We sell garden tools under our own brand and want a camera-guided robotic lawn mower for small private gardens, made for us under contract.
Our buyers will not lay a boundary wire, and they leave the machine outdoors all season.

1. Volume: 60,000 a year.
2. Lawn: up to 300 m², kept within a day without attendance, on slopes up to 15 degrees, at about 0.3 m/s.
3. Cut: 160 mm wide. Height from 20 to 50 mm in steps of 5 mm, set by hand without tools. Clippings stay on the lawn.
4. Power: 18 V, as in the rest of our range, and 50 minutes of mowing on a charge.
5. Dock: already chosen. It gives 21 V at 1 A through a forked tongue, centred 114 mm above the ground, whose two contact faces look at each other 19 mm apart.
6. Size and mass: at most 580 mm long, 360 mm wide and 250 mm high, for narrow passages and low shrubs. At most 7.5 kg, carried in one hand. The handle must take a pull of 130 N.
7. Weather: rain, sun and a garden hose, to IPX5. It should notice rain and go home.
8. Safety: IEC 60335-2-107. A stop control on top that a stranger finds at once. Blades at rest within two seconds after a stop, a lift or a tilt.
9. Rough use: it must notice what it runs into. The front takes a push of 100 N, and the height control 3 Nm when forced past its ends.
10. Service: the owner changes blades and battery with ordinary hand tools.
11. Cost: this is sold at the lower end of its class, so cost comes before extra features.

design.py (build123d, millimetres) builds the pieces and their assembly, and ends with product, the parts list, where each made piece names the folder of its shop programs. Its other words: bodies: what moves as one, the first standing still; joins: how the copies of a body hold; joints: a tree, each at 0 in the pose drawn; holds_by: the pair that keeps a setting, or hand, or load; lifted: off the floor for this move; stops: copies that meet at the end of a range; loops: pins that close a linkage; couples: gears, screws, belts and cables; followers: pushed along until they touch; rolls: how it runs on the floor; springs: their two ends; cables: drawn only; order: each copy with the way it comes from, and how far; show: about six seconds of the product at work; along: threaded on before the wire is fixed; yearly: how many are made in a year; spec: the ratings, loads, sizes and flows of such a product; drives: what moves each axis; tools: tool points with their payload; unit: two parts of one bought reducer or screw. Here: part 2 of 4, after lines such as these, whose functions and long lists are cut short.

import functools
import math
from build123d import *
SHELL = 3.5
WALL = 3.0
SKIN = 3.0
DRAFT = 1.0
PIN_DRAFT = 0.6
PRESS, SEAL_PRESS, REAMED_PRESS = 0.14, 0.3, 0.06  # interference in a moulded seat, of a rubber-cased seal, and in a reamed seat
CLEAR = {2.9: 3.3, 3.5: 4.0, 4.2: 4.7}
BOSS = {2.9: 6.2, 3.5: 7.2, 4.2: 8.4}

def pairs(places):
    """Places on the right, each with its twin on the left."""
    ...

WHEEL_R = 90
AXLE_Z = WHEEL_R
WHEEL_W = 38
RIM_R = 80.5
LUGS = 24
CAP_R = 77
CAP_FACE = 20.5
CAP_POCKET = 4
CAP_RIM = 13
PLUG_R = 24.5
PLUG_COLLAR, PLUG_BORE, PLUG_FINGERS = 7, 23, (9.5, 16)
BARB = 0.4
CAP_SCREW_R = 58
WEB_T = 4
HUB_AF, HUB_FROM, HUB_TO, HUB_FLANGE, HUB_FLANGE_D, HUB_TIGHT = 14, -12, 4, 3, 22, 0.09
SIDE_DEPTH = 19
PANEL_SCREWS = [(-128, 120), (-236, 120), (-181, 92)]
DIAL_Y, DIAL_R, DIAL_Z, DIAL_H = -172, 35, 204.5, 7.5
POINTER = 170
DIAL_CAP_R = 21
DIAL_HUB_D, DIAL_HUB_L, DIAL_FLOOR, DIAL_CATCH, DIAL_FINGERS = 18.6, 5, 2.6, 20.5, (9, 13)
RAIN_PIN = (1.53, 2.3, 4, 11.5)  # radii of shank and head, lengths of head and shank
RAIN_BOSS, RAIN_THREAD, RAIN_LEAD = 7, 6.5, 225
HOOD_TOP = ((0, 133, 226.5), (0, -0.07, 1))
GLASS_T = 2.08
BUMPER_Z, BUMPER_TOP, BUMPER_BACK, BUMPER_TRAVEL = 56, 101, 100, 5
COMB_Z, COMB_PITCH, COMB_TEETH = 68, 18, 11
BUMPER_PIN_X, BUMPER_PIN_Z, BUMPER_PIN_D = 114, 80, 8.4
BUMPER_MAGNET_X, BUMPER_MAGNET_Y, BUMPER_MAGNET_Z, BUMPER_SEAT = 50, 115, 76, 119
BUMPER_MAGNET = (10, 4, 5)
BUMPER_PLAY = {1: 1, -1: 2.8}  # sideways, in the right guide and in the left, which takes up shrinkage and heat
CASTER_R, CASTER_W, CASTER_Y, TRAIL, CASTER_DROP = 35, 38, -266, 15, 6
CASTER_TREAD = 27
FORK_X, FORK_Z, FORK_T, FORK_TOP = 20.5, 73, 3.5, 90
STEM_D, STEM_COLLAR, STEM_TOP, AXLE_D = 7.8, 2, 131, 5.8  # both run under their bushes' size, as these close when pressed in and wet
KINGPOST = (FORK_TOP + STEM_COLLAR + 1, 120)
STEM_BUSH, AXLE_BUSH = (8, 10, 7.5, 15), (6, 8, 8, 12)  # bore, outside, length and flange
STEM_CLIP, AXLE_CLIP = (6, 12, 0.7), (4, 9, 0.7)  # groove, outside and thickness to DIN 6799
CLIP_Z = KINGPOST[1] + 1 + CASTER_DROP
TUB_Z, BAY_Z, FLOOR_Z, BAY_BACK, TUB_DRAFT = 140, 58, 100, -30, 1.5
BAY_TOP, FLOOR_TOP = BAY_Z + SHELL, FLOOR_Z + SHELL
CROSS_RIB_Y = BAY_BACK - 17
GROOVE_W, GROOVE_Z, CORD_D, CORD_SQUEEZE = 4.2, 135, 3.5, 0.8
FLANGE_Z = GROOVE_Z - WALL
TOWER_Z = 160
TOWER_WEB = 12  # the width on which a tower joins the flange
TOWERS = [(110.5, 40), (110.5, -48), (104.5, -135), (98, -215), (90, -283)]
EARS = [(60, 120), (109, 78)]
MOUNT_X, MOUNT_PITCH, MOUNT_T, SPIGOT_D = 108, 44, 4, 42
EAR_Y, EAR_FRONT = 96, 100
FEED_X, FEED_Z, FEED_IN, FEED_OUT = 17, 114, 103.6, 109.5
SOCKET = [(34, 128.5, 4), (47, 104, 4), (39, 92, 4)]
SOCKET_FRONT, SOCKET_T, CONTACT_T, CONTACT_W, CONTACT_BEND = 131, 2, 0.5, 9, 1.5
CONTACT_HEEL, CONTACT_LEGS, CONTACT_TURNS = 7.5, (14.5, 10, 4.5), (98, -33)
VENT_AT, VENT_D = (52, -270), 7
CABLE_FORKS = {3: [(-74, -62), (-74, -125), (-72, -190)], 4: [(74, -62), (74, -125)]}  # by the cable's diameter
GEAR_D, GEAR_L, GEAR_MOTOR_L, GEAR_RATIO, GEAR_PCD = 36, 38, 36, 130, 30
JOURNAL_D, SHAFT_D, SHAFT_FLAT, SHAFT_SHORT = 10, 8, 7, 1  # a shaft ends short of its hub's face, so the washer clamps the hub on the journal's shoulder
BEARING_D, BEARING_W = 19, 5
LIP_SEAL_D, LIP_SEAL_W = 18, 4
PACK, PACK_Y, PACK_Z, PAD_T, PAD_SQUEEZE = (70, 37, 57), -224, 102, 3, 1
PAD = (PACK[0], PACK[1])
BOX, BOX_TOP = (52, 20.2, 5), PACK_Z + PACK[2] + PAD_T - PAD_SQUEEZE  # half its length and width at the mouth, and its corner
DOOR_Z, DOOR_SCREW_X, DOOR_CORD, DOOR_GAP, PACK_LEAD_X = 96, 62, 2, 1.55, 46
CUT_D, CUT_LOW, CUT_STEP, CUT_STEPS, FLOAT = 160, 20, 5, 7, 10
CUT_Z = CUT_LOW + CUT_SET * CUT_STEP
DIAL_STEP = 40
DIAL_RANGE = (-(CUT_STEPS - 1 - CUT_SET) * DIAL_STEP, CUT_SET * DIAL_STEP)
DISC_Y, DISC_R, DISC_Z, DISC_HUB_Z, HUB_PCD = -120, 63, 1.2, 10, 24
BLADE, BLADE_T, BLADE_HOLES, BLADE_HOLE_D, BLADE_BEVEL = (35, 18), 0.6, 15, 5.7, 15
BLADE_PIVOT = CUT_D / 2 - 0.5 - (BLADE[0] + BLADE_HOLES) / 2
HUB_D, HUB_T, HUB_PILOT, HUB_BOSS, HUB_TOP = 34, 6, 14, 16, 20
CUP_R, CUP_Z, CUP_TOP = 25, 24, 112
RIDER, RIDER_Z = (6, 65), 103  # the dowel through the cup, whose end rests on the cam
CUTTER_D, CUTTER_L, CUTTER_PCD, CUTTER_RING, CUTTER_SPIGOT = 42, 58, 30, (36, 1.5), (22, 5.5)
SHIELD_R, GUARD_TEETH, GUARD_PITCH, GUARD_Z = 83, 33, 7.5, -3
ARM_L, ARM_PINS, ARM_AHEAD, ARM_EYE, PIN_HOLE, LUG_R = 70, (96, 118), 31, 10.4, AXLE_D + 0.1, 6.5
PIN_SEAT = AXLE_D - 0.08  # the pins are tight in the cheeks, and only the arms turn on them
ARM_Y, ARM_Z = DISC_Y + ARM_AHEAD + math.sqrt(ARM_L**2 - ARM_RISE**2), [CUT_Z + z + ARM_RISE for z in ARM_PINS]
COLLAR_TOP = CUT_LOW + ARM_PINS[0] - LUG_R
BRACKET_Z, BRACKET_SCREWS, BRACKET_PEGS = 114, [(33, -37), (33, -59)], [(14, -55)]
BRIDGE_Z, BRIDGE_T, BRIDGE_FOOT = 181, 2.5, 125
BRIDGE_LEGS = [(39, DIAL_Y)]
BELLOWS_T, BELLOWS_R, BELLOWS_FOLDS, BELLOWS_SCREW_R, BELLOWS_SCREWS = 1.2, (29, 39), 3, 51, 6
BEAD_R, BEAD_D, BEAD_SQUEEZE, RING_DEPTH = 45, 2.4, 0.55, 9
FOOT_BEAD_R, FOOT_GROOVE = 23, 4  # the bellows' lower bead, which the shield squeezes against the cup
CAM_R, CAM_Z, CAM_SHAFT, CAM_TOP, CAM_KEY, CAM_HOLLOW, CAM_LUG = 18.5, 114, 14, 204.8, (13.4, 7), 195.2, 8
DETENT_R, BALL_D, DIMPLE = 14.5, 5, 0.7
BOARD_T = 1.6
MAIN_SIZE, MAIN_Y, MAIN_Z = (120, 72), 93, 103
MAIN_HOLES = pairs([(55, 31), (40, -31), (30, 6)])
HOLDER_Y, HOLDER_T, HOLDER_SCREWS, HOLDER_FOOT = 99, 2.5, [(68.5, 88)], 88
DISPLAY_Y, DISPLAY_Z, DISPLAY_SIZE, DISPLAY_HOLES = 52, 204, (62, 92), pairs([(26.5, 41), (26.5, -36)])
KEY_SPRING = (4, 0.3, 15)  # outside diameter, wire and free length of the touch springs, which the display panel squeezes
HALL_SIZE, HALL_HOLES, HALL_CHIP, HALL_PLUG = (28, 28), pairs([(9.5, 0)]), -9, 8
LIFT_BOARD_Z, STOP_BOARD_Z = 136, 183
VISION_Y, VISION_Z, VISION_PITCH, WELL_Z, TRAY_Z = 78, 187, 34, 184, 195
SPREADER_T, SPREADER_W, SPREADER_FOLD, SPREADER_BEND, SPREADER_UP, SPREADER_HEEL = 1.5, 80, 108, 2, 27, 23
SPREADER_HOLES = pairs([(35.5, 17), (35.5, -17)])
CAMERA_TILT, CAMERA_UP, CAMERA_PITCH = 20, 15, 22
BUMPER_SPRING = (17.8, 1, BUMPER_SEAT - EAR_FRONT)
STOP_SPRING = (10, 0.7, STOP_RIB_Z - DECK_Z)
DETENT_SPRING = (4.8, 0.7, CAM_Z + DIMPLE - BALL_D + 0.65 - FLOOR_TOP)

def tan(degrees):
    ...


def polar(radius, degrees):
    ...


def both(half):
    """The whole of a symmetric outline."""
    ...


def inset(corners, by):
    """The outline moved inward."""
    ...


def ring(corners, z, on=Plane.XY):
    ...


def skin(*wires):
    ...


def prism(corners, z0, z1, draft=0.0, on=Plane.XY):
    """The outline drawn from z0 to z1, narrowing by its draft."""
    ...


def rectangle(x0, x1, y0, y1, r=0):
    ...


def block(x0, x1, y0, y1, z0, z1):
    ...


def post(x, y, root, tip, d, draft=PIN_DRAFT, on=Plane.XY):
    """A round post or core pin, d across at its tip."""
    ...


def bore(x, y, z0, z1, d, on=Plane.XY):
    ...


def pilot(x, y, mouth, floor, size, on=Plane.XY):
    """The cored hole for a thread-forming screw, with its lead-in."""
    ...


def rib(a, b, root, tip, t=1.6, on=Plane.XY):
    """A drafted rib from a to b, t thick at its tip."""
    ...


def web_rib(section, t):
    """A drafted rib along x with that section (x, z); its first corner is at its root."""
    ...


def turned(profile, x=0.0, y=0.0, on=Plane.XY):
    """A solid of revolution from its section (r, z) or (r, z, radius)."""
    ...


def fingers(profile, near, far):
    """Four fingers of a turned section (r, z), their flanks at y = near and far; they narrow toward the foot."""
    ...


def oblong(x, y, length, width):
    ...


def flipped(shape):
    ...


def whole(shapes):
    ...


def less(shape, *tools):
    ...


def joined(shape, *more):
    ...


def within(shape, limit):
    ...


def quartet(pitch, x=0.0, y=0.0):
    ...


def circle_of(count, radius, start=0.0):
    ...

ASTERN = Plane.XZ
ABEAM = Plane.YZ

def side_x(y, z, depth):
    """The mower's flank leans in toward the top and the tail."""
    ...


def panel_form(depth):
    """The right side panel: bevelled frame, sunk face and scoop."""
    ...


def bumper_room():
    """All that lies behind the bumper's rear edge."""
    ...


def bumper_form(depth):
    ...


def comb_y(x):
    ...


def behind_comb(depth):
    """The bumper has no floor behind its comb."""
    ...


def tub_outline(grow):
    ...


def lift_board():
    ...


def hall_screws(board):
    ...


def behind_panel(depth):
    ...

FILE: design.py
@functools.cache
def make_right_panel():
    with BuildPart() as panel:
        add(panel_form(0))
        add(panel_form(SKIN), mode=Mode.SUBTRACT)
        # Screw bosses
        add(less(whole([post(y, z, side_x(y, z, 5), side_x(y, z, SIDE_DEPTH + 1), BOSS[3.5], on=ABEAM) for y, z in PANEL_SCREWS]), behind_panel(SIDE_DEPTH - 0.02)))
        add([pilot(y, z, side_x(y, z, SIDE_DEPTH), side_x(y, z, 6), 3.5, ABEAM) for y, z in PANEL_SCREWS], mode=Mode.SUBTRACT)
    return panel.part


def make_left_panel():
    with BuildPart() as panel:
        add(make_right_panel())
        mirror(about=Plane.YZ, mode=Mode.REPLACE)
    return panel.part


def make_bumper():
    z, inner = BUMPER_PIN_Z, []
    for x in (BUMPER_PIN_X, -BUMPER_PIN_X):
        inner += [post(x, z, -150, -EAR_Y, BUMPER_PIN_D, 0.5, ASTERN), rib((x - 10, z), (x + 10, z), -150, -BUMPER_SEAT, 1.8, ASTERN), rib((x, z - 10), (x, z + 10), -150, -BUMPER_SEAT, 1.8, ASTERN)]
    z, seat = BUMPER_MAGNET_Z, -BUMPER_MAGNET_Y - BUMPER_MAGNET[2]
    for x in (BUMPER_MAGNET_X, -BUMPER_MAGNET_X):
        inner += [post(x, z, -165, seat, BOSS[3.5], on=ASTERN), rib((x - 12, z), (x + 12, z), -165, seat - 6, 1.6, ASTERN), rib((x, z - 7), (x, z + 9), -165, seat - 6, 1.6, ASTERN)]
    with BuildPart() as bumper:
        add(bumper_form(0))
        add([bumper_form(WALL), bumper_room(), behind_comb(WALL)], mode=Mode.SUBTRACT)
        for k in range(COMB_TEETH):
            x = (k - (COMB_TEETH - 1) / 2) * COMB_PITCH
            y = comb_y(x)
            add(skin(ring(rectangle(x - 1.6, x + 1.6, BUMPER_Z - 1.5, COMB_Z + 1), 2 - y, ASTERN), ring(rectangle(x - 1.3, x + 1.3, BUMPER_Z - 1.3, COMB_Z + 1), -1.5 - y, ASTERN),
                     ring(rectangle(x - 0.7, x + 0.7, COMB_Z - 2, COMB_Z + 1), -6 - y, ASTERN)))
        # Guide pins with the springs' seats, and the magnets' ribbed posts
        add(within(joined(*inner), joined(bumper_form(WALL / 2), bumper_room())))
        for side in (1, -1):
            add(pilot(side * BUMPER_PIN_X, BUMPER_PIN_Z, -EAR_Y, -EAR_Y - 38.3, 4.2, ASTERN), mode=Mode.SUBTRACT)
            add(pilot(side * BUMPER_MAGNET_X, z, seat, -BUMPER_MAGNET_Y - 37, 3.5, ASTERN), mode=Mode.SUBTRACT)
    return bumper.part


# The dial's z starts at its underside.
def catch_windows():
    """Four windows in the dial's floor, which also drain it; the cap's barbs catch under their 45 degree edges."""
    r, seat, (near, far) = DIAL_CATCH, CAM_TOP - DIAL_Z, DIAL_FINGERS
    return fingers([(r - 2, seat - 1), (r + 0.8, seat - 1), (r + 0.8, seat), (r, seat + 0.8), (r, DIAL_FLOOR), (r - 2, DIAL_FLOOR)], near - 0.4, far + 0.4)


def dial_notch():
    """Where a blade gets under the cap's edge."""
    return Rot(0, 0, POINTER - 90) * prism([(DIAL_CAP_R - 1, 4, 0), (DIAL_CAP_R + 6, 0, 0.5), (DIAL_CAP_R - 1, -4, 0)], DIAL_H - 3, DIAL_H + 1, -3)


def make_dial():
    r, top, key_d, key_w = DIAL_CAP_R, DIAL_H, *CAM_KEY
    seat = CAM_TOP - DIAL_Z
    with BuildPart() as dial:
        add(turned([(0, -DIAL_HUB_L), (0, DIAL_FLOOR), (r, DIAL_FLOOR), (r + 0.1, top), (DIAL_R - 2.6, top, 1.5), (DIAL_R - 0.3, top - 2.2, 1.5),
                    (DIAL_R, 0), (DIAL_R - 2.2, 0), (DIAL_R - 2.5, top - 3), (DIAL_R - 3.6, top - 2.2), (r + 2.3, top - 2.2), (r + 2, seat), (DIAL_HUB_D / 2 + 0.1, seat), (DIAL_HUB_D / 2, -DIAL_HUB_L)]))
        add([catch_windows(), dial_notch()], mode=Mode.SUBTRACT)
        with Locations(Rot(0, 0, POINTER)):
            step = turned([(DIAL_R - 0.75, 2.2), (DIAL_R + 1, 1.6), (DIAL_R + 1, top), (DIAL_R - 0.95, top)])
            add([within(step, block(-50, 50, 0, 50, 0, top)), block(-DIAL_R + 3.4, DIAL_R - 3.4, -0.4, 0.4, top - 0.5, top + 1)], mode=Mode.SUBTRACT)
        # Two pointers on the rim
        with PolarLocations(0, 2, POINTER):
            add(skin(ring([(DIAL_R - 1.5, -3.4, 0), (DIAL_R + 1.4, -0.8, 0), (DIAL_R + 1.4, 0.8, 0), (DIAL_R - 1.5, 3.4, 0)], 0),
                     ring([(DIAL_R - 3.4, -2.4, 0), (DIAL_R + 0.2, -0.6, 0), (DIAL_R + 0.2, 0.6, 0), (DIAL_R - 3.4, 2.4, 0)], top - 0.4)))
        # The keyed socket for the cam's shaft
        with BuildSketch(Plane.XY.offset(seat)):
            Circle(key_d / 2 + 0.05)
            Rectangle(key_d + 1, key_w + 0.1, mode=Mode.INTERSECT)
        extrude(amount=-6, taper=-DRAFT, mode=Mode.SUBTRACT)
        Cylinder(CLEAR[3.5] / 2, 8, mode=Mode.SUBTRACT)
    return dial.part


def make_dial_cap():
    r, top, catch = DIAL_CAP_R, DIAL_H, CAM_TOP - DIAL_Z + 0.8
    out = DIAL_CATCH - 0.05
    with BuildPart() as cap:
        add(turned([(0, top - 1.5), (0, top + 0.2), (r - 0.2, top + 0.1), (r - 0.15, top - 1.6), (16.1, top - 1.6), (16, DIAL_FLOOR), (15, DIAL_FLOOR), (14.9, top - 1.6)]))
        # Four fingers, their barbs sloped both ways
        add(fingers([(out - 1.1, top - 1), (out, top - 1), (out, catch), (out + BARB, catch - BARB), (out + BARB, catch - 0.5), (out - 0.1, -0.3), (out - 0.95, -0.3)], *DIAL_FINGERS))
    return cap.part


def make_rain_pin():
    shank, r, high, length = RAIN_PIN
    with BuildPart() as pin:
        # A knurl holds it from turning, and its M3 tail takes the lead's lug and a nut
        add(turned([(0, high), (r, high, 1.2), (r, 0), (shank, 0), (shank, 0.7 - RAIN_THREAD), (1.34, 0.5 - RAIN_THREAD), (1.34, -RAIN_THREAD), (1.5, -RAIN_THREAD), (1.5, 0.3 - length), (1.2, -length), (0, -length)]))
    return pin.part


# Drive wheels. Their z is the axle, pointing outward from the wheel's middle; x is level.
def cap_screws():
    return [polar(CAP_SCREW_R, a) for a in (50, 130, 230, 310)]


def make_wheel():
    half, web = WHEEL_W / 2, WEB_T / 2
    lug = [(RIM_R - 1.2, -3.4), (RIM_R + 2.6, -2.1), (WHEEL_R, -1), (WHEEL_R, 1), (RIM_R + 2.6, 2.1), (RIM_R - 1.2, 3.4)]
    with BuildPart() as wheel:
        add(turned([(0, HUB_FROM + HUB_FLANGE), (11, HUB_FROM + HUB_FLANGE), (11.2, -web), (CAP_R + 0.2, -web), (CAP_R + 0.6, -half), (RIM_R, -half), (RIM_R + 0.6, -1.2), (RIM_R + 2, -1),
                    (RIM_R + 2, 1), (RIM_R + 0.6, 1.2), (RIM_R, half), (CAP_R + 0.6, half), (CAP_R + 0.2, web), (11.1, web), (11, HUB_TO), (0, HUB_TO)]))
        # Two staggered rows of lugs
        for row, start in ((1, 180 / LUGS), (-1, 0)):
            with BuildSketch():
                with PolarLocations(0, LUGS, start):
                    Polygon(*lug, align=None)
            extrude(amount=half - 0.2, dir=(0, 0, row), taper=PIN_DRAFT)
        # Spoke ribs, the hub's socket and the cap's screw holes
        with PolarLocations(0, 12):
            add(web_rib([(10, -1), (10, -8), (14, -8), (40, -16), (CAP_R + 1.5, -16), (CAP_R + 1.5, -1)], 2.4))
        add(turned([(44.5, -1), (44.7, -15), (47.1, -15), (47.3, -1)]))
        with BuildSketch():
            RegularPolygon(HUB_AF / 2, 6, major_radius=False)
            with Locations(*cap_screws()):
                Circle(CLEAR[3.5] / 2)
        extrude(amount=half, both=True, mode=Mode.SUBTRACT)
    return wheel.part


def pocket_ring(length, end, middle, z):
    return ring([(length, end, 5), (length, -end, 5), (0, -middle, 150), (-length, -end, 5), (-length, end, 5), (0, middle, 150)], z)


def cap_form(depth):
    face, more = CAP_FACE - depth, depth / 4
    with BuildPart() as form:
        add(turned([(0, CAP_RIM - depth), (CAP_R - depth, CAP_RIM - depth), (CAP_R - 0.2 - depth, face + 0.8, 1.8 - depth / 2), (CAP_R - 3.6 - more, face + 0.8), (CAP_R - 4.6 - more, face), (0, face + 0.6)]))
        add(skin(pocket_ring(62 + more, 29 + more, 43 + more, face + 1), pocket_ring(48 + more, 21 + more, 32.5 + more, face - CAP_POCKET)), mode=Mode.SUBTRACT)
    return form.part


def make_wheel_cap():
    floor = CAP_FACE - CAP_POCKET
    with BuildPart() as cap:
        add(cap_form(0))
        add(cap_form(WALL), mode=Mode.SUBTRACT)
        # The collar that the plug's fingers catch under
        add(post(0, 0, floor - 1, PLUG_COLLAR, 2 * PLUG_BORE + 3.6))
        add(turned([(0, PLUG_COLLAR - 1), (PLUG_BORE, PLUG_COLLAR - 1), (PLUG_BORE, PLUG_COLLAR), (PLUG_BORE + 0.1, floor - 1.6), (PLUG_BORE + 0.6, floor - 1),
                    (PLUG_R, floor - 1), (PLUG_R, floor + 1), (0, floor + 1)]), mode=Mode.SUBTRACT)
        # Screw bosses
        with Locations(*cap_screws()):
            add(post(0, 0, CAP_FACE - 1.2, WEB_T / 2, BOSS[3.5]))
            add(pilot(0, 0, WEB_T / 2, CAP_FACE - 2.2, 3.5), mode=Mode.SUBTRACT)
    return cap.part


def make_wheel_plug():
    floor, r, catch = CAP_FACE - CAP_POCKET, PLUG_BORE - 0.05, PLUG_COLLAR
    with BuildPart() as plug:
        add(turned([(0, floor - 0.6), (0, floor + 1.2), (PLUG_R - 0.8, floor + 0.7), (PLUG_R - 0.4, floor + 0.2), (PLUG_R - 0.4, floor - 1), (r - 2, floor - 1)]))
        # Four fingers, their barbs sloped both ways
        add(fingers([(r - 1.4, floor - 0.5), (r, floor - 0.5), (r, catch), (r + 0.05 + BARB, catch - 0.05 - BARB), (r + 0.05 + BARB, catch - 0.8), (r - 0.4, catch - 2.6), (r - 1.2, catch - 2.6)], *PLUG_FINGERS))
        # The notch for a screwdriver's blade
        with BuildSketch(Plane((0, -PLUG_R, floor - 2))):
            RectangleRounded(6.5, 6, 1)
        extrude(amount=4, mode=Mode.SUBTRACT)
    return plug.part


def flatted(d, across, z0, z1):
    """A round with one flat, which faces +x."""
    return less(bore(0, 0, z0, z1, d), block(across - d / 2, d, -d, d, z0 - 1, z1 + 1))


def make_wheel_hub():
    with BuildPart() as hub:
        with BuildSketch(Plane.XY.offset(HUB_FROM)):
            Circle(HUB_FLANGE_D / 2)
        extrude(amount=HUB_FLANGE)
        with BuildSketch(Plane.XY.offset(HUB_FROM + HUB_FLANGE)):
            RegularPolygon((HUB_AF + HUB_TIGHT) / 2, 6, major_radius=False)
        extrude(amount=HUB_TO - HUB_FROM - HUB_FLANGE)
        chamfer(hub.faces().sort_by(Axis.Z)[-1].edges(), 0.5)
        add(flatted(SHAFT_D + 0.06, SHAFT_FLAT + 0.06, HUB_FROM, HUB_TO), mode=Mode.SUBTRACT)
    return hub.part


# The mount's z is the axle, pointing outward from the gearbox's face.
def make_motor_mount():
    r, seal, seat = (BEARING_D - REAMED_PRESS) / 2, (LIP_SEAL_D - SEAL_PRESS) / 2, 2 * BEARING_W
    nose = seat + LIP_SEAL_W + 3
    with BuildPart() as mount:
        with BuildSketch():
            RectangleRounded(MOUNT_PITCH + 13, MOUNT_PITCH + 13, 6.5)
        extrude(amount=MOUNT_T, taper=DRAFT)
        add(turned([(GEAR_D / 2 + 0.15, 0), (GEAR_D / 2 + 0.3, -8), (SPIGOT_D / 2 - 0.7, -8), (SPIGOT_D / 2 - 0.05, -6.8), (SPIGOT_D / 2, 0)]))
        add(post(0, 0, MOUNT_T - 1, nose, 23.6))
        with PolarLocations(0, 4, 45):
            add(web_rib([(11, MOUNT_T - 1), (11, 14), (25, MOUNT_T + 1), (25, MOUNT_T - 1)], 2.2))
        # The reamed seat for two 6800 bearings, which the gearbox shuts in, and the seat for the lip seal
        add(turned([(0, -1), (r + 0.4, -1), (r + 0.4, 0), (r, 0.5), (r, seat), (r - 1.5, seat), (r - 1.5, seat + 2),
                    (seal, seat + 2), (seal, nose - 0.6), (seal + 0.5, nose), (0, nose)]), mode=Mode.SUBTRACT)
        with Locations(*quartet(MOUNT_PITCH)):
            Cylinder(CLEAR[4.2] / 2, 3 * MOUNT_T, mode=Mode.SUBTRACT)
        with PolarLocations(GEAR_PCD / 2, 4):
            Cylinder(1.7, 3 * MOUNT_T, mode=Mode.SUBTRACT)
    return mount.part


# Caster. A half's z is the axle; fork and stem stand on the swivel axis, with their heights above the ground.
def caster_form(depth):
    """Half of the wheel: a nearly flat tread and one conical side."""
    r, half = CASTER_R - depth, CASTER_W / 2 - depth
    return turned([(0, -depth), (r, -depth), (r - 0.5, CASTER_TREAD / 2 - 0.7 * depth, 4.5 - depth), (CASTER_R - 16 - 0.2 * depth, half, 8), (0, half)])


def make_caster_half():
    half, (_, seat, length, flange) = CASTER_W / 2, AXLE_BUSH
    with BuildPart() as shell:
        add(caster_form(0))
        add(caster_form(WALL), mode=Mode.SUBTRACT)
        # The hub with the bush's seat, ribs, and a pin and socket that locate the other half
        add(post(0, 0, half - 1, 0, flange + 0.6))
        add(within(whole([rib(polar(5.5, a), polar(CASTER_R, a), half, 1, 1.6) for a in range(0, 360, 60)]), caster_form(WALL / 2)))
        add([post(0, 16, half - 2.2, 0, 3.8), post(0, 16, 1, -3, 2.6), post(0, -16, half - 2.2, 0, 5.6)])
        r = (seat - PRESS) / 2
        add([post(0, -16, -1, half - WALL - 0.5, 2.6), turned([(0, 0), (r + 0.3, 0), (r + 0.15, half - length + 1.5), (r, half - length + 2), (r, half - 0.5), (r + 0.4, half), (0, half)])], mode=Mode.SUBTRACT)
    return shell.part


def make_caster_fork():
    top, out = FORK_Z + FORK_T, FORK_X + FORK_T
    cheek = [(13, top, 0), (-TRAIL + 8, CASTER_R - 8, 7), (-TRAIL - 9, CASTER_R - 8, 7), (-TRAIL - 11, top, 0)]
    with BuildPart() as fork:
        add(prism(cheek, -30, 30, on=ABEAM))
        add(prism(rectangle(-out - 0.4, out + 0.4, -40, 40), top, 20, PIN_DRAFT), mode=Mode.INTERSECT)
        add(prism(rectangle(-FORK_X + 0.4, FORK_X - 0.4, -40, 40), FORK_Z, 20, -PIN_DRAFT), mode=Mode.SUBTRACT)
        add(post(0, 0, top - 1, FORK_TOP, 14.5))
        for end in ((22, -6), (-22, -6), (12, -22), (-12, -22)):
            add(within(rib((0, 0), end, top - 1, FORK_TOP - 1, 2.2), turned([(0, top - 1), (26, top - 1), (26, top + 1), (7, FORK_TOP - 2), (0, FORK_TOP - 2)])))
        r = STEM_D / 2 - 0.03
        add([turned([(0, FORK_Z), (r + 0.5, FORK_Z), (r, FORK_Z + 0.8), (r, FORK_TOP - 0.8), (r + 0.5, FORK_TOP), (0, FORK_TOP)]), bore(-TRAIL, CASTER_R, -30, 30, AXLE_D + 0.1, ABEAM)], mode=Mode.SUBTRACT)
    return fork.part


def clip_groove(r, z, clip):
    groove, _, t = clip
    return [(r, z), (groove / 2, z), (groove / 2, z + t + 0.05), (r, z + t + 0.05)]


def stem_profile(groove):
    r, end = STEM_D / 2, 3.7
    neck = clip_groove(end, CLIP_Z, STEM_CLIP) if groove else []
    return [(0, FORK_Z), (r - 0.5, FORK_Z), (r, FORK_Z + 0.8), (r, FORK_TOP), (6, FORK_TOP), (6, FORK_TOP + STEM_COLLAR), (r, FORK_TOP + STEM_COLLAR),
            (r, CLIP_Z - 1), (end, CLIP_Z - 0.6), *neck, (end, STEM_TOP - 0.4), (end - 0.3, STEM_TOP), (2.58, STEM_TOP), (2.58, STEM_TOP - 2), (0, STEM_TOP - 2)]


def make_caster_stem():
    with BuildPart() as stem:
        add(turned(stem_profile(True)))
    return stem.part


def axle_profile(groove):
    """From the wheel's middle: the head lies on one cheek of the fork, the clip on the other."""
    r, end, out = AXLE_D / 2, 2.5, FORK_X + FORK_T + 0.1
    neck = clip_groove(end, out, AXLE_CLIP) if groove else []
    return [(0, -out - 2), (4.5, -out - 2), (5, -out - 1.5), (5, -out), (r, -out), (r, out - 0.8), (end, out - 0.2), *neck, (end, out + 2.4), (end - 0.5, out + 3), (0, out + 3)]


def make_caster_axle():
    with BuildPart() as axle:
        add(turned(axle_profile(True)))
    return axle.part


# Chassis and what it carries
@functools.cache
def tub_form(depth):
    with BuildPart() as form:
        add(prism(tub_outline(-depth + depth * tan(TUB_DRAFT)), TUB_Z + depth, BAY_Z + depth, TUB_DRAFT))
        add(prism(rectangle(-150, 150, -350, BAY_BACK - 1 + depth), FLOOR_Z + depth, 40, -TUB_DRAFT), mode=Mode.SUBTRACT)
    return form.part


def bellows_screws():
    return [(x, DISC_Y + y) for x, y in circle_of(BELLOWS_SCREWS, BELLOWS_SCREW_R)]


def cam_stops():
    """The two channel-shaped posts that the cam's lug meets; the lug points astern in the middle of the range."""
    near, far, face = CAM_R + 1, CAM_R + 10, CAM_LUG / 2 + 0.04
    channel = [(near, face), (far, face), (far, face + 7), (far - 2.6, face + 7), (far - 2.6, face + 2.6), (near + 2.6, face + 2.6), (near + 2.6, face + 7), (near, face + 7)]
    stop = Pos(0, DIAL_Y, 0) * Rot(0, 0, 270 + (DIAL_RANGE[1] - DIAL_RANGE[0]) / 2) * prism([(x, y, 0) for x, y in channel], CAM_Z + WALL, FLOOR_TOP - 1, -PIN_DRAFT)
    return [stop, flipped(stop)]


def tower_web(x, y):
    """The web that runs from a screw tower square into the flange."""
    groove, _ = ring(tub_outline(GROOVE_W / 2), 0).closest_points((x, y, 0))
    return rib((x, y), groove, FLANGE_Z, TUB_Z, TOWER_WEB)


def chassis_flank():
    """What stands on the tub's right side: the motor's pad, the bumper's ear and a feed-through."""
    ear = skin(*(ring(rectangle(80, x, y0, y1), z) for z, x, y0, y1 in ((69, 124, EAR_Y, 99.6), (87, 124.3, EAR_Y, 99.8), (FLANGE_Z, 125, EAR_Y - 0.5, 100.2))))
    parts = [post(0, AXLE_Z, 90, MOUNT_X, 49.5, on=ABEAM), ear, post(FEED_X, FEED_Z, -105, -FEED_OUT, 10, on=ASTERN)]
    parts += [turned([(0, -98), (9.6, -98), (9.6, -EAR_FRONT), (7.6, -EAR_FRONT), (7.4, BUMPER_TRAVEL - BUMPER_SEAT), (0, BUMPER_TRAVEL - BUMPER_SEAT)], BUMPER_PIN_X, BUMPER_PIN_Z, ASTERN)]
    for y, z in quartet(MOUNT_PITCH, 0, AXLE_Z):
        parts += [post(y, z, 90, MOUNT_X, BOSS[4.2], on=ABEAM), rib((y, z), (0.75 * y, AXLE_Z + 0.75 * (z - AXLE_Z)), 90, MOUNT_X - 1, 2, ABEAM)]
    return less(joined(*parts), tub_form(SHELL / 2))


def chassis_flank_holes():
    r = SPIGOT_D / 2
    return [turned([(0, 88), (r + 0.15, 88), (r + 0.3, MOUNT_X - 2.6), (r + 1.6, MOUNT_X - 2.6), (r + 1.6, MOUNT_X + 1), (0, MOUNT_X + 1)], 0, AXLE_Z, ABEAM),
            *(pilot(y, z, MOUNT_X, MOUNT_X - 12.6, 4.2, ABEAM) for y, z in quartet(MOUNT_PITCH, 0, AXLE_Z)),
            bore(FEED_X, FEED_Z, -100, -112, 3.3, ASTERN)]


def bumper_guide(side):
    """An oblong hole, so that the bumper can swing when one corner is struck."""
    return prism(oblong(side * BUMPER_PIN_X, BUMPER_PIN_Z, BUMPER_PIN_D + BUMPER_PLAY[side], BUMPER_PIN_D + 0.4), 1 - EAR_Y, -BUMPER_SEAT, -0.5, ASTERN)


def box_outline(grow):
    x, y, r = BOX
    return inset(rectangle(-x, x, PACK_Y - y, PACK_Y + y, r), -grow)


def battery_box(depth):
    """The room in the battery's box; depth reaches that far into its walls."""
    return prism(box_outline(depth), DOOR_Z, BOX_TOP + depth, 0.8)

def make_chassis():
    flank, holes = chassis_flank(), chassis_flank_holes()
    low, high = BAY_TOP - 1, FLOOR_TOP - 1
    bosses = ([(x, y, high, BRIDGE_FOOT, 3.5) for x, y in pairs(BRIDGE_LEGS)] + [(x, y, high, BRACKET_Z, 3.5) for x, y in pairs(BRACKET_SCREWS)]
              + [(x, y, low, HOLDER_FOOT, 3.5) for x, y in pairs(HOLDER_SCREWS)] + [(p.X, p.Y, high, LIFT_BOARD_Z, 2.9) for p in hall_screws(lift_board())])
    door_screws = pairs([(DOOR_SCREW_X, PACK_Y)])
    with BuildPart() as chassis:
        add([tub_form(0), prism(tub_outline(GROOVE_W + 2.2), FLANGE_Z, TUB_Z, DRAFT)])
        # Screw towers and ears round the flange
        add([prism(rectangle(x - 8, x + 8, y - 9, y + 6.5, 6), FLANGE_Z, GROOVE_Z) for x, y in pairs(EARS)] + [post(x, y, FLANGE_Z, TOWER_Z, 14.4) for x, y in pairs(TOWERS)])
        add([tower_web(x, y) for x, y in pairs(TOWERS)])
        add([tub_form(SHELL), less(prism(tub_outline(GROOVE_W - 0.1), GROOVE_Z, TUB_Z + 1, -DRAFT), prism(tub_outline(0.1), GROOVE_Z - 1, TUB_Z + 2, DRAFT))], mode=Mode.SUBTRACT)
        add([flank, flipped(flank)] + [block(x - 5, x + 5, FEED_IN, 106, 103, FEED_Z + 7) for x in (FEED_X, -FEED_X)])
        # Floor ribs, and those that locate the board holder
        ribs = [rib((-100, y), (100, y), high, FLOOR_TOP + 7, 1.8) for y in (CROSS_RIB_Y, PACK_Y + 12, PACK_Y - 12)] + [rib((x, PACK_Y), (x, -305), high, FLOOR_TOP + 7, 1.8) for x in (34, -34)]
        ribs += [rib((x, CROSS_RIB_Y), (x, PACK_Y + 12), high, FLOOR_TOP + 7, 1.8) for x in (66, -66)] + [rib((x, -40), (x, 84), low, BAY_TOP + 7, 1.8) for x in (18, -18, 54, -54, 80, -80)]
        ribs += [rib((x, 80), (x, HOLDER_Y - 5.3), low, BAY_TOP + 4, 1.8) for x in (30, -30)]
        ribs += [rib((0, CASTER_Y), (x, CASTER_Y + y), high, KINGPOST[1] - 6, 1.8) for x, y in ((34, 0), (-34, 0), (0, 28), (0, -32))]
        add(within(joined(*ribs), tub_form(SHELL / 2)))
        # The battery's box, with the seat for the door's O-ring, and ribs that locate the pack
        add([battery_box(WALL), prism(box_outline(DOOR_GAP + WALL + 0.1), FLOOR_Z + 1, DOOR_Z, DRAFT)] + [post(x, y, FLOOR_Z + 1, tip, BOSS[4.2]) for x, y in door_screws for tip in (DOOR_Z, DOOR_Z + 17)])
        add([battery_box(0), prism(box_outline(DOOR_GAP - 0.1), DOOR_Z, DOOR_Z + 2.8), skin(ring(box_outline(DOOR_GAP + 0.3), DOOR_Z), ring(box_outline(DOOR_GAP - 0.1), DOOR_Z + 0.5)),
             prism(oblong(PACK_LEAD_X, PACK_Y, 8, 16), BOX_TOP - 1, BOX_TOP + WALL + 1)] + [pilot(x, y, DOOR_Z, DOOR_Z + 14, 4.2) for x, y in door_screws], mode=Mode.SUBTRACT)
        add([rib((x, PACK_Y + way * reach), (x, PACK_Y + way * (BOX[1] + 1)), BOX_TOP + 1, PACK_Z + 4, 1.2)
             for x, reach in pairs([(PACK[0] / 2 + 1.3, 11), (18, PACK[1] / 2 + 0.6)]) for way in (1, -1)])
        # Cutter opening, seats of the cam and detent, the caster's kingpost, bosses and cable posts
        add([post(0, DISC_Y, high, COLLAR_TOP, 62), post(0, DIAL_Y, high, CAM_Z, 20), post(0, DIAL_Y - DETENT_R, high, CAM_Z - 0.5, 9.6)] + cam_stops()
            + [turned([(0, KINGPOST[0]), (7.8, KINGPOST[0]), (8, FLOOR_Z + 1), (7.8, KINGPOST[1]), (0, KINGPOST[1])], 0, CASTER_Y)]
            + [post(x, y, root, tip, BOSS[size]) for x, y, root, tip, size in bosses] + [post(x, y, high, FLOOR_Z + 13.2, BOSS[3.5]) for x, y in bellows_screws()]
            + [post(x, y, high, BRACKET_Z + WALL, 3.8) for x, y in pairs(BRACKET_PEGS)]
            + [post(x + way * (d / 2 + 1.8), y, high, FLOOR_TOP + 18, 3.2) for d, places in CABLE_FORKS.items() for x, y in places for way in (1, -1)])
        add(holes + [flipped(hole) for hole in holes] + [bumper_guide(side) for side in (1, -1)], mode=Mode.SUBTRACT)
        add([post(0, DISC_Y, COLLAR_TOP + 1, FLOOR_Z - 1, 57), bore(0, DIAL_Y, FLOOR_TOP, CAM_Z + 1, 15.4), bore(0, DIAL_Y - DETENT_R, FLOOR_TOP, CAM_Z, BALL_D + 0.3)]
            + [bore(0, CASTER_Y, 90, KINGPOST[1] + 1, STEM_BUSH[1] - PRESS), bore(*VENT_AT, FLOOR_Z - 1, FLOOR_TOP + 1, VENT_D)]
            + [pilot(x, y, tip, root + 0.5 if size > 3 else tip - 13, size) for x, y, root, tip, size in bosses] + [post(p.X, p.Y, FLOOR_Z - 1, LIFT_BOARD_Z - 15, 2.8) for p in hall_screws(lift_board())]
            + [pilot(x, y, FLOOR_Z, FLOOR_Z + 11, 3.5) for x, y in bellows_screws()]
            + [post(x, y, FLANGE_Z - 1, TOWER_Z - WALL, 9.2) for x, y in pairs(TOWERS)] + [bore(x, y, FLANGE_Z - 1, TOWER_Z + 1, CLEAR[4.2]) for x, y in pairs(TOWERS + EARS)], mode=Mode.SUBTRACT)
    return chassis.part


def socket_room(depth):
    """The socket's inside, round its fin; depth reaches that far into its walls."""
    back = -FEED_OUT - SOCKET_T + depth
    fin = prism(inset(rectangle(-6, 6, FEED_Z - 10, FEED_Z + 9, 2.5), depth), back + 0.5, 3 - SOCKET_FRONT + depth, DRAFT, ASTERN)
    return less(prism(inset(both(SOCKET), SOCKET_T - depth), -SOCKET_FRONT - 1, back, DRAFT, ASTERN), fin)


def make_nose_socket():
    with BuildPart() as socket:
        add(prism(both(SOCKET), -SOCKET_FRONT, -FEED_OUT, DRAFT, ASTERN))
        add(socket_room(0), mode=Mode.SUBTRACT)
        add(prism(rectangle(-4, 4, FEED_Z - 8, FEED_Z + 7, 1), 1 - FEED_OUT, 5 - SOCKET_FRONT, DRAFT, ASTERN), mode=Mode.SUBTRACT)
        # Low ribs keep each contact from turning
        add([rib((side * 10, FEED_Z + z), (side * 28, FEED_Z + z), -FEED_OUT - 1, -FEED_OUT - SOCKET_T - 2, 1.4, ASTERN) for side in (1, -1) for z in (5.4, -5.4)])
        add([bore(x, FEED_Z, -105, -115, 3.3, ASTERN) for x in (FEED_X, -FEED_X)], mode=Mode.SUBTRACT)
    return socket.part


def strip(legs, turns, t, radius, width, start):
    """A strip whose underside starts at x = start on z = 0 and runs along +x; it turns up (+) or down between its legs."""
    at, way, edges = Vector(start, -width / 2, 0), 0.0, ([], [])
    ahead = lambda a: Vector(polar(1, a)[0], 0, polar(1, a)[1])
    for leg, turn in zip(legs, [*turns, 0]):
        for side, lift in zip(edges, (0, t)):
            side.append(Edge.make_line(at + ahead(way + 90) * lift, at + ahead(way) * leg + ahead(way + 90) * lift))
        at += ahead(way) * leg
        if turn:
            reach = radius + t if turn > 0 else -radius
            centre = at + ahead(way + 90) * reach
            for side, lift in zip(edges, (0, t)):
                side.append(Edge.make_three_point_arc(*(centre - ahead(way + 90 + turn * k / 2) * (reach - lift) for k in range(3))))
            way += turn
            at = centre - ahead(way + 90) * reach
    ends = [Edge.make_line(edges[0][k] @ end, edges[1][k] @ end) for k, end in ((0, 0), (-1, 1))]
    return Solid.extrude(Face(Wire(edges[0] + edges[1] + ends)), (0, width, 0))


def make_charge_contact():
    with BuildPart() as contact:
        add(strip(CONTACT_LEGS, CONTACT_TURNS, CONTACT_T, CONTACT_BEND, CONTACT_W, -CONTACT_HEEL))
        Cylinder(1.65, 3, mode=Mode.SUBTRACT)
    return contact.part


def cup(x, y, top, foot, d):
    """A hollow leg with a screw's seat at its foot, and the hollow."""
    return post(x, y, top, foot, d), joined(post(x, y, top + 9, foot + WALL, d - 4.6), bore(x, y, foot - 1, foot + 4, CLEAR[3.5]))


def make_battery_door():
    x, y, _ = BOX
    plan = both([(x + 3, PACK_Y + y + 4.5, 6), (DOOR_SCREW_X + 7, PACK_Y + 7, 6), (DOOR_SCREW_X + 7, PACK_Y - 7, 6), (x + 3, PACK_Y - y - 4.5, 6)])
    with BuildPart() as door:
        add(prism(plan, DOOR_Z, DOOR_Z - WALL, DRAFT))
        # The spigot that carries the O-ring, and the ribs that the pack stands on
        add([prism(box_outline(-0.1), DOOR_Z, DOOR_Z + 2.8), prism(box_outline(-0.1), DOOR_Z + 2.8, PACK_Z, 8)])
        add(prism(box_outline(-2.4), DOOR_Z, PACK_Z + 1, -DRAFT), mode=Mode.SUBTRACT)
        add([rib((1.5 - x, PACK_Y + v), (x - 1.5, PACK_Y + v), DOOR_Z - 1, PACK_Z, 1.6) for v in (7, -7)] + [rib((u, PACK_Y + 1.5 - y), (u, PACK_Y + y - 1.5), DOOR_Z - 1, PACK_Z, 1.6) for u in (-28, 0, 28)])
        with Locations((0, PACK_Y, DOOR_Z)):
            with GridLocations(2 * DOOR_SCREW_X, 0, 2, 1):
                Cylinder(CLEAR[4.2] / 2, 3 * WALL, mode=Mode.SUBTRACT)
    return door.part


def make_battery_pad():
    with BuildPart() as pad:
        with BuildSketch():
            RectangleRounded(*PAD, 4)
        extrude(amount=PAD_T)
    return pad.part


def make_board_holder():
    w, front, top = MAIN_SIZE[0] / 2 + 2.5, -HOLDER_Y - HOLDER_T, MAIN_Z + MAIN_SIZE[1] / 2
    frame = both([(27, 104, 3), (27, top, 3), (w, top, 3), (w, BAY_TOP, 3)])
    with BuildPart() as holder:
        add(prism(frame, front, 4.4 - HOLDER_Y, DRAFT, ASTERN))
        add(prism(inset(frame, 2), -HOLDER_Y, 6 - HOLDER_Y, -DRAFT, ASTERN), mode=Mode.SUBTRACT)
        add([rib((x, BAY_TOP + 1), (x, top - 1 if abs(x) > 27 else 103), front + 1, 2.5 - HOLDER_Y, 1.5, ASTERN) for x in (-42, -14, 14, 42)])
        add([post(x, MAIN_Z + z, front + 1, -MAIN_Y, BOSS[2.9], on=ASTERN) for x, z in MAIN_HOLES])
        add([pilot(x, MAIN_Z + z, -MAIN_Y, front - 1, 2.9, ASTERN) for x, z in MAIN_HOLES], mode=Mode.SUBTRACT)
        # Slotted feet for the two screws
        for x, y in pairs(HOLDER_SCREWS):
            grow = (-front - y) * tan(0.55)
            foot = rectangle(*sorted((math.copysign(w - 1.5, x), x + math.copysign(5, x))), HOLDER_FOOT - grow, HOLDER_FOOT + WALL + grow)
            add(prism(foot, front, 5 - y, 0.55, ASTERN))
            add(prism([(x - 2, y + 2, 1.9), (x - 2.2, y - 6, 0), (x + 2.2, y - 6, 0), (x + 2, y + 2, 1.9)], HOLDER_FOOT - 1, HOLDER_FOOT + 4), mode=Mode.SUBTRACT)
    return holder.part


def board(size, holes):
    with BuildPart() as laminate:
        with BuildSketch():
            RectangleRounded(*size, 2)
            with Locations(*holes):
                Circle(1.6, mode=Mode.SUBTRACT)
        extrude(amount=BOARD_T)
    return laminate.part


def make_main_board():
    return board(MAIN_SIZE, MAIN_HOLES)


def key_spring_length(y):
    """The fitted length of a touch spring y ahead of the display board's middle: its rear edge meets the sloping panel first."""
    (_, top_y, top_z), (_, slope, _) = HOOD_TOP
    under = top_z - slope * (DISPLAY_Y + y - KEY_SPRING[0] / 2 - top_y) - GLASS_T * math.hypot(1, slope)
    return round(under - DISPLAY_Z - BOARD_T, 1)


def make_display_board():
    return board(DISPLAY_SIZE, DISPLAY_HOLES)


def make_hall_board():
    return board(HALL_SIZE, HALL_HOLES)


# The heat spreader's x runs forward from the vision module's middle; its upright carries the camera.
SPREADER_LEGS = (SPREADER_FOLD - VISION_Y + SPREADER_HEEL, SPREADER_UP)


def camera_seat():
    """On the upright's outer face, z looking ahead and down."""
    turn, r = 90 - CAMERA_TILT, SPREADER_BEND + SPREADER_T
    (a, b), (c, d) = polar(r, turn - 90), polar(CAMERA_UP, turn)
    return Plane((SPREADER_FOLD - VISION_Y + a + c, 0, r + b + d), x_dir=(0, 1, 0), z_dir=(a, 0, b))


def make_heat_spreader():
    with BuildPart() as spreader:
        add(strip(SPREADER_LEGS, [90 - CAMERA_TILT], SPREADER_T, SPREADER_BEND, SPREADER_W, -SPREADER_HEEL))
        with Locations(*quartet(VISION_PITCH)):
            Cylinder(1.45, 6, mode=Mode.SUBTRACT)
        with Locations(*[(y, x) for x, y in SPREADER_HOLES]):
            Cylinder(CLEAR[2.9] / 2, 6, mode=Mode.SUBTRACT)
        with BuildSketch(camera_seat()):
            with GridLocations(CAMERA_PITCH, 0, 2, 1):
                Circle(1.45)
        extrude(amount=3, both=True, mode=Mode.SUBTRACT)
    return spreader.part


# Cutting deck. Its pieces stand on the disc's axis, with z = 0 at the blades' underside.
def cup_room(depth):
    return post(0, 0, CUP_TOP + 1, CUP_Z + WALL - depth, 2 * (CUP_R - 2.7 + depth))


def motor_screws(start):
    """Every other one of the motor's six holes: three hold it in the cup, three hold the shield."""
    return circle_of(3, CUTTER_PCD / 2, start)


def cheek(edge, *heights):
    """The right one of the two cheeks that take an arm's pins, from its edge (y, z, radius); heights are (z, how much each face has drawn back there)."""
    return within(prism(edge, 0, 30, on=ABEAM), skin(*(ring(rectangle(FORK_X + back, FORK_X + FORK_T - back, -100, 100), z) for z, back in heights)))


def make_motor_cup():
    low, high, front = ARM_PINS[0] - LUG_R, ARM_PINS[1] + LUG_R, ARM_AHEAD + LUG_R
    side = cheek([(0, CUP_TOP, 0), (ARM_AHEAD - 5, high, 5), (front, high, LUG_R - 0.5), (front + 0.2, CUP_TOP, 0), (front, low, LUG_R - 0.5), (0.5, low, 0)],
                 (low - 1, 0.16), (CUP_TOP, -0.08), (high + 1, 0.06))
    with BuildPart() as carrier:
        add(post(0, 0, CUP_TOP, CUP_Z, 2 * CUP_R))
        add([side, flipped(side)])
        add([cup_room(0), post(0, 0, high + 1, CUP_TOP, 2 * (CUP_R - 1.75), DRAFT)] + [bore(ARM_AHEAD, z, -30, 30, PIN_SEAT, ABEAM) for z in ARM_PINS], mode=Mode.SUBTRACT)
        add(bore(0, RIDER_Z, -30, 30, RIDER[0] - PRESS, ASTERN), mode=Mode.SUBTRACT)
        # The motor's pilot bore, screw holes and clocking peg
        r, floor = CUTTER_SPIGOT[0] / 2 + 0.05, CUP_Z + WALL
        add(turned([(0, CUP_Z), (r, CUP_Z), (r, floor - 0.5), (r + 0.4, floor), (0, floor)]), mode=Mode.SUBTRACT)
        with PolarLocations(CUTTER_PCD / 2, 6):
            add(bore(0, 0, CUP_Z - 1, CUP_Z + 4, 4.5), mode=Mode.SUBTRACT)
        add(post(0, CUTTER_PCD / 2, floor - 1, floor + 2.5, 2.7))
        # The groove for the O-ring under the motor, outside its screws
        inside, cord = CUTTER_RING
        add([lead_notch(), Pos(0, 0, floor - 0.8 * cord) * sleeve(inside + 2.7 * cord, inside - 0.1, cord)], mode=Mode.SUBTRACT)
    return carrier.part


def lead_notch():
    return prism([(y - 9, z, r) for y, z, r in both([(7, CUP_TOP + 1, 0), (5.5, CUP_TOP - 20, 4)])], -10, -40, on=ABEAM)


def make_float_arm():
    """Its y runs back from the bracket's pin; crossed ribs keep it from twisting."""
    out, eye, deep = FORK_X - 0.2, 9, 4
    x, near, far = out - 2.4, -ARM_EYE / 2 + 1, -ARM_L + ARM_EYE / 2 - 1
    ribs = [((u, near), (u, far)) for u in (x, -x)] + [((u, end), (-u, -ARM_L / 2)) for u in (x - 0.3, 0.3 - x) for end in (near - 0.6, far + 0.6)]
    with BuildPart() as arm:
        add(block(-x, x, near, far, -1.2, 1.2))
        add([rib(a, b, 0, z, 2) for a, b in ribs for z in (deep, -deep)])
        for side in (1, -1):
            add([bore(y, 0, side * (out - eye), side * out, ARM_EYE, ABEAM) for y in (0, -ARM_L)])
        add([bore(y, 0, -out, out, PIN_HOLE, ABEAM) for y in (0, -ARM_L)], mode=Mode.SUBTRACT)
    return arm.part


def make_arm_bracket():
    z, top, front = BRACKET_Z, ARM_Z[1] + LUG_R, ARM_Y + ARM_EYE / 2 + 2.2
    x, back = BRACKET_SCREWS[1][0] + 6, BRACKET_SCREWS[1][1] - 6
    side = cheek([(back + 2, z + 1, 0), (back + 2.3, z + 8, 0), (ARM_Y - 5, top, 5), (front, top, 0), (front, z + 1, 0)], (z, -0.2), (top + 1, 0.3))
    with BuildPart() as bracket:
        add(prism(both([(x, front + 2.5, 4), (x, back, 4)]), z, z + WALL, DRAFT))
        add([side, flipped(side), rib((-FORK_X - FORK_T + 0.6, front), (FORK_X + FORK_T - 0.6, front), z + 1, top, 1.8)])
        with Locations((0, ARM_Y - 8), (0, sum(y for _, y in BRACKET_SCREWS) / 2)):
            gusset = web_rib([(FORK_X + 1.5, z + 1), (FORK_X + 1.5, z + 16), (x - 1, z + WALL), (x - 1, z + 1)], 2)
            add([gusset, flipped(gusset)])
        add([bore(ARM_Y, v, -30, 30, PIN_SEAT, ABEAM) for v in ARM_Z] + [bore(u, v, z, z + WALL, CLEAR[3.5]) for u, v in pairs(BRACKET_SCREWS + BRACKET_PEGS)], mode=Mode.SUBTRACT)
    return bracket.part


def ramp_z(angle):
    """The height of the cam's ramp; as drawn, the cup's dowel rests on it at 90 degrees."""
    rise = CUT_STEP / DIAL_STEP
    slope = math.atan(math.degrees(rise) / (CAM_R - WALL))
    return CUT_Z + RIDER_Z - RIDER[0] / 2 / math.cos(slope) + (angle - 90) * rise


def make_height_cam():
    first, last = 90 - DIAL_RANGE[1] - 12, 90 - DIAL_RANGE[0] + 12
    r, key_d, key_w = CAM_SHAFT / 2, *CAM_KEY
    sections = []
    for k in range(23):
        angle = first + (last - first) * k / 22
        top = ramp_z(angle)
        lean, ahead = (top - CAM_Z) * tan(0.9), Vector(polar(1, angle + 90)) * ((k / 11 - 1) * (top - CAM_Z) * tan(DRAFT))
        spot = lambda radius, z: Vector(*polar(radius, angle), z)
        corners = [spot(CAM_R - WALL, top), spot(CAM_R - 0.8, top), spot(CAM_R - 0.8 + lean, CAM_Z + 1) + ahead, spot(CAM_R - WALL - lean, CAM_Z + 1) + ahead]
        sections.append(Wire.make_polygon(corners))
    with BuildPart() as cam:
        add(turned([(0, CAM_Z - 8), (7.1, CAM_Z - 8), (7.55, CAM_Z - 7.2), (7.55, CAM_Z), (CAM_R, CAM_Z), (CAM_R - 0.08, CAM_Z + WALL), (8.85, CAM_Z + WALL), (7.95, BRIDGE_Z - 2.3), (r + 0.12, BRIDGE_Z - 2.3),
                    (r - 0.16, CAM_TOP - 7), (r - 0.26, CAM_TOP - 5.8), (0, CAM_TOP - 5.8)]))
        add(Solid.make_loft(sections))
        with BuildSketch(Plane.XY.offset(CAM_TOP - 6)):
            Circle(key_d / 2)
            Rectangle(key_d + 1, key_w, mode=Mode.INTERSECT)
        extrude(amount=6, taper=0.8)
        # The stop lug, and a dimple for the detent ball at each height
        with BuildSketch(Plane.XY.offset(CAM_Z)):
            with PolarLocations(20, 1, 270 - sum(DIAL_RANGE) / 2):
                Rectangle(10, CAM_LUG)
        extrude(amount=WALL)
        with Locations((0, 0, CAM_Z + DIMPLE - BALL_D / 2)):
            with PolarLocations(DETENT_R, CUT_STEPS, 270 - DIAL_RANGE[1], CUT_STEPS * DIAL_STEP):
                Sphere(BALL_D / 2, mode=Mode.SUBTRACT)
        add([post(0, 0, FLOOR_TOP, CAM_HOLLOW, 8.4), pilot(0, 0, CAM_TOP, CAM_HOLLOW + 1.6, 3.5)], mode=Mode.SUBTRACT)
    return cam.part


def make_cam_bridge():
    z, top, x = BRIDGE_Z, BRIDGE_Z + BRIDGE_T, BRIDGE_LEGS[0][0] + 11
    plan = rectangle(-x, x, DIAL_Y - 14, DIAL_Y + 14, 10)
    with BuildPart() as bridge:
        add(prism(plan, top, z - 4, DRAFT))
        add(prism(inset(plan, 2.2), z, z - 5, -DRAFT), mode=Mode.SUBTRACT)
        add([rib((u, DIAL_Y - 13), (u, DIAL_Y + 13), z + 1, z - 4, 1.8) for u in (22, -22)] + [post(0, DIAL_Y, z + 1, z - 2, 19.5)])
        legs = [cup(u, v, z + 1, BRIDGE_FOOT, 12.6) for u, v in pairs(BRIDGE_LEGS)]
        add([leg for leg, _ in legs])
        add([hollow for _, hollow in legs] + [bore(0, DIAL_Y, z - 3, top + 1, CAM_SHAFT + 0.4)], mode=Mode.SUBTRACT)
    return bridge.part


def bellows_line(out):
    """One face of the rounded folds, from the bottom up."""
    low, high = CUP_Z + 3, FLOOR_Z - CUT_Z - 5
    steps, radii = 2 * BELLOWS_FOLDS, (1.7 - 0.6 * out, 0.6 + 0.6 * out)
    return [(BELLOWS_R[k % 2] + out, low + (high - low) * k / steps, radii[k % 2]) for k in range(steps + 1)]


def make_bellows():
    top, t, bead = FLOOR_Z - CUT_Z, BELLOWS_T, BEAD_D / 2
    thick = 1.5 * t
    with BuildPart() as bellows:
        add(turned([(FOOT_BEAD_R - bead, CUP_Z), (FOOT_BEAD_R - bead, CUP_Z - BEAD_D, 1), (FOOT_BEAD_R + bead, CUP_Z - BEAD_D, 1), (FOOT_BEAD_R + bead, CUP_Z - t),
                    (BELLOWS_R[0] + thick, CUP_Z - t), *bellows_line(thick), (BELLOWS_R[0] + thick, top - t),
                    (BEAD_R - bead, top - t), (BEAD_R - bead, top - BEAD_D, 1), (BEAD_R + bead, top - BEAD_D, 1), (BEAD_R + bead, top), (BELLOWS_R[0], top), *bellows_line(0)[::-1], (BELLOWS_R[0], CUP_Z)]))
    return bellows.part


def make_bellows_ring():
    """A channel, stiff between its screws; it seats on the chassis, and squeezes the bellows' bead in its groove."""
    inside, outside, groove, floor = 42, 57.5, BEAD_D / 2 + 0.4, BEAD_SQUEEZE - BEAD_D
    with BuildPart() as clamp:
        add(turned([(inside + 0.1, -RING_DEPTH), (inside + 2.3, -RING_DEPTH), (inside + 2.4, -WALL - 1), (BEAD_R + groove + 0.4, -WALL - 1), (BEAD_R + groove + 0.9, -WALL), (outside - 2.4, -WALL),
                    (outside - 2.3, -RING_DEPTH), (outside - 0.1, -RING_DEPTH), (outside, 0), (BEAD_R + groove, 0), (BEAD_R + groove, floor), (BEAD_R - groove, floor), (BEAD_R - groove, -BELLOWS_T), (inside, -BELLOWS_T)]))
        with PolarLocations(BELLOWS_SCREW_R, BELLOWS_SCREWS):
            Cylinder(CLEAR[3.5] / 2, 3 * WALL, mode=Mode.SUBTRACT)
    return clamp.part


def shield_line(depth):
    return [(40 - 0.1 * depth, CUP_Z - BELLOWS_T - depth), (SHIELD_R + 2.2 - depth, 13 - 0.8 * depth, 4 - depth), (SHIELD_R + 2.5 - depth, 3)]


def make_blade_shield():
    r, near, far, floor = CUTTER_SPIGOT[0] / 2 + 0.1, FOOT_BEAD_R - FOOT_GROOVE / 2, FOOT_BEAD_R + FOOT_GROOVE / 2, CUP_Z - BEAD_D + BEAD_SQUEEZE
    with BuildPart() as shield:
        # Its hub seats on the cup, and the groove round it takes the bellows' bead
        add(turned([(r, CUP_Z - WALL), (r, CUP_Z), (near, CUP_Z), (near, floor), (far, floor), (far, shield_line(0)[0][1]), *shield_line(0), *shield_line(2.5)[::-1],
                    (far + 1.5, shield_line(2.5)[0][1]), (far + 0.5, floor - 2.5), (near - 0.5, floor - 2.5), (near - 1.5, CUP_Z - WALL)]))
        # A comb guards the blades at the sides and rear; the front is open to the grass
        with PolarLocations(SHIELD_R + 1.25, GUARD_TEETH, 270 - (GUARD_TEETH - 1) * GUARD_PITCH / 2, GUARD_TEETH * GUARD_PITCH):
            add(prism(rectangle(-1, 1, -2.6, 2.6), 3, GUARD_Z, 2))
        with Locations(*motor_screws(60)):
            add(bore(0, 0, CUP_Z - 5, CUP_Z + 1, 4.5), mode=Mode.SUBTRACT)
        # Three notches pass the heads of the motor's screws, which clock it
        with BuildSketch(Plane.XY.offset(CUP_Z - 5)):
            with PolarLocations(CUTTER_PCD / 2 - 2.5, 3):
                SlotCenterToCenter(5, 7.5)
        extrude(amount=6, mode=Mode.SUBTRACT)
    return shield.part


def make_disc_hub():
    z, top = DISC_HUB_Z, DISC_HUB_Z + HUB_T
    with BuildPart() as hub:
        add(turned([(0, z - WALL), (HUB_PILOT / 2 - 0.5, z - WALL), (HUB_PILOT / 2, z - WALL + 0.5), (HUB_PILOT / 2, z), (HUB_D / 2, z), (HUB_D / 2, top), (HUB_BOSS / 2, top), (HUB_BOSS / 2, HUB_TOP - 0.5),
                    (HUB_BOSS / 2 - 0.5, HUB_TOP), (0, HUB_TOP)]))
        add(flatted(SHAFT_D + 0.04, SHAFT_FLAT + 0.04, z - WALL, HUB_TOP), mode=Mode.SUBTRACT)
        with PolarLocations(HUB_PCD / 2, 3, 60):
            add(bore(0, 0, z, top, 4), mode=Mode.SUBTRACT)
    return hub.part


def make_cutting_disc():
    z, top = DISC_Z, DISC_HUB_Z
    with BuildPart() as disc:
        add(turned([(HUB_PILOT / 2 + 0.05, top - WALL), (HUB_PILOT / 2 + 0.05, top), (20, top), (31, z + WALL), (DISC_R - 1, z + WALL), (DISC_R, z + 2), (DISC_R, z), (30.3, z), (19.3, top - WALL)]))
        with PolarLocations(0, 3):
            add([post(BLADE_PIVOT, 0, z + 1, z + 10, 10), rib((24, 0), (BLADE_PIVOT, 0), z + 2.9, z + 6.5, 2)])
        add(turned([(0, z), (30.3, z), (19.3, top - WALL), (0, top - WALL)]), mode=Mode.SUBTRACT)
        with PolarLocations(BLADE_PIVOT, 3):
            add(turned([(0, z), (2.5 - PRESS / 2, z), (2.5 - PRESS / 2, z + 6), (2.2, z + 6), (2.2, z + 8), (0, z + 8)]), mode=Mode.SUBTRACT)
        with PolarLocations(HUB_PCD / 2, 3, 60):
            add(bore(0, 0, z, top + 1, 4.5), mode=Mode.SUBTRACT)
    return disc.part


def make_blade():
    """The origin is the pivot; the second hole lets it be turned end for end."""
    length, width = BLADE
    with BuildPart() as blade:
        with BuildSketch():
            with Locations((BLADE_HOLES / 2, 0)):
                Rectangle(length, width)
                with GridLocations(BLADE_HOLES, 0, 2, 1):
                    Circle(BLADE_HOLE_D / 2, mode=Mode.SUBTRACT)
        extrude(amount=BLADE_T)
        run = 2 * BLADE_T / tan(BLADE_BEVEL)
        for side in (1, -1):
            add(prism([(side * width / 2, 0, 0), (side * width / 2, 2 * BLADE_T, 0), (side * (width / 2 - run), 2 * BLADE_T, 0)], -length, length, on=ABEAM), mode=Mode.SUBTRACT)
    return blade.part


# Springs, and what is bought
def sleeve(outside, inside, length):
    with BuildPart() as tube:
        with BuildSketch():
            Circle(outside / 2)
            Circle(inside / 2, mode=Mode.SUBTRACT)
        extrude(amount=length)
    return tube.part


def coil(outside, wire, length):
    return sleeve(outside, outside - 2 * wire, length)


def make_bumper_spring():
    return coil(*BUMPER_SPRING)


def make_stop_spring():
    return coil(*STOP_SPRING)


def make_detent_spring():
    return coil(*DETENT_SPRING)


def pan_head(d, length, head, high, point):
    with BuildPart() as screw:
        add(turned([(0, -length), (0.1 * d if point > 1 else 0.38 * d, -length), (d / 2, point - length), (d / 2, 0), (head / 2, 0), (head / 2, 0.5 * high), (0.32 * head, high), (0, high)]))
        with BuildSketch(Plane.XY.offset(high)):
            Rectangle(0.5 * head, 0.2 * d)
            Rectangle(0.2 * d, 0.5 * head)
        extrude(amount=-0.55 * high, mode=Mode.SUBTRACT)
    return screw.part


def make_tapping_screw(d, length):
    return pan_head(d, length, 1.9 * d, 0.83 * d, 0.8 * d)


def make_machine_screw(d, length):
    return pan_head(d, length, *{2.5: (5, 2.1), 3: (5.6, 2.4), 4: (8, 3.1)}[d], 0.12 * d)


def make_cap_screw(d, length):
    with BuildPart() as screw:
        add(turned([(0, -length), (0.38 * d, -length), (d / 2, 0.12 * d - length), (d / 2, 0), (0.875 * d, 0), (0.875 * d, 0.9 * d), (0.78 * d, d), (0, d)]))
        with BuildSketch(Plane.XY.offset(d)):
            RegularPolygon(0.375 * d, 6, major_radius=False)
        extrude(amount=-0.55 * d, mode=Mode.SUBTRACT)
    return screw.part


def make_blade_screw():
    with BuildPart() as screw:
        add(turned([(0, -2.4), (3.6, -2.4), (5, -1.4), (5, -0.1), (2.75, -0.1), (2.75, DISC_Z), (2, DISC_Z), (2, DISC_Z + 5.6), (1.6, DISC_Z + 6), (0, DISC_Z + 6)]))
        with BuildSketch(Plane.XY.offset(-2.4)):
            RegularPolygon(1.25, 6, major_radius=False)
        extrude(amount=1.6, mode=Mode.SUBTRACT)
    return screw.part


def make_insert():
    with BuildPart() as insert:
        add(turned([(2, 0), (2.5, 0), (2.5, -6), (2, -6)]))
    return insert.part


def make_nut(d, across, high, collar=0.0):
    with BuildPart() as nut:
        with BuildSketch():
            RegularPolygon(across / 2, 6, major_radius=False)
        extrude(amount=high)
        if collar:
            add(turned([(0, high), (0.47 * across, high), (0.4 * across, high + collar), (0, high + collar)]))
        add(bore(0, 0, 0, high + collar, d), mode=Mode.SUBTRACT)
    return nut.part


def make_e_clip(groove, outside, t):
    with BuildPart() as clip:
        with BuildSketch():
            Circle(outside / 2)
            Circle(groove / 2, mode=Mode.SUBTRACT)
            with Locations((outside / 2, 0)):
                Rectangle(outside, 0.84 * groove, mode=Mode.SUBTRACT)
        extrude(amount=t)
    return clip.part


def make_o_ring(inside, cord):
    with BuildPart() as seal:
        Torus((inside + cord) / 2, cord / 2)
    return seal.part
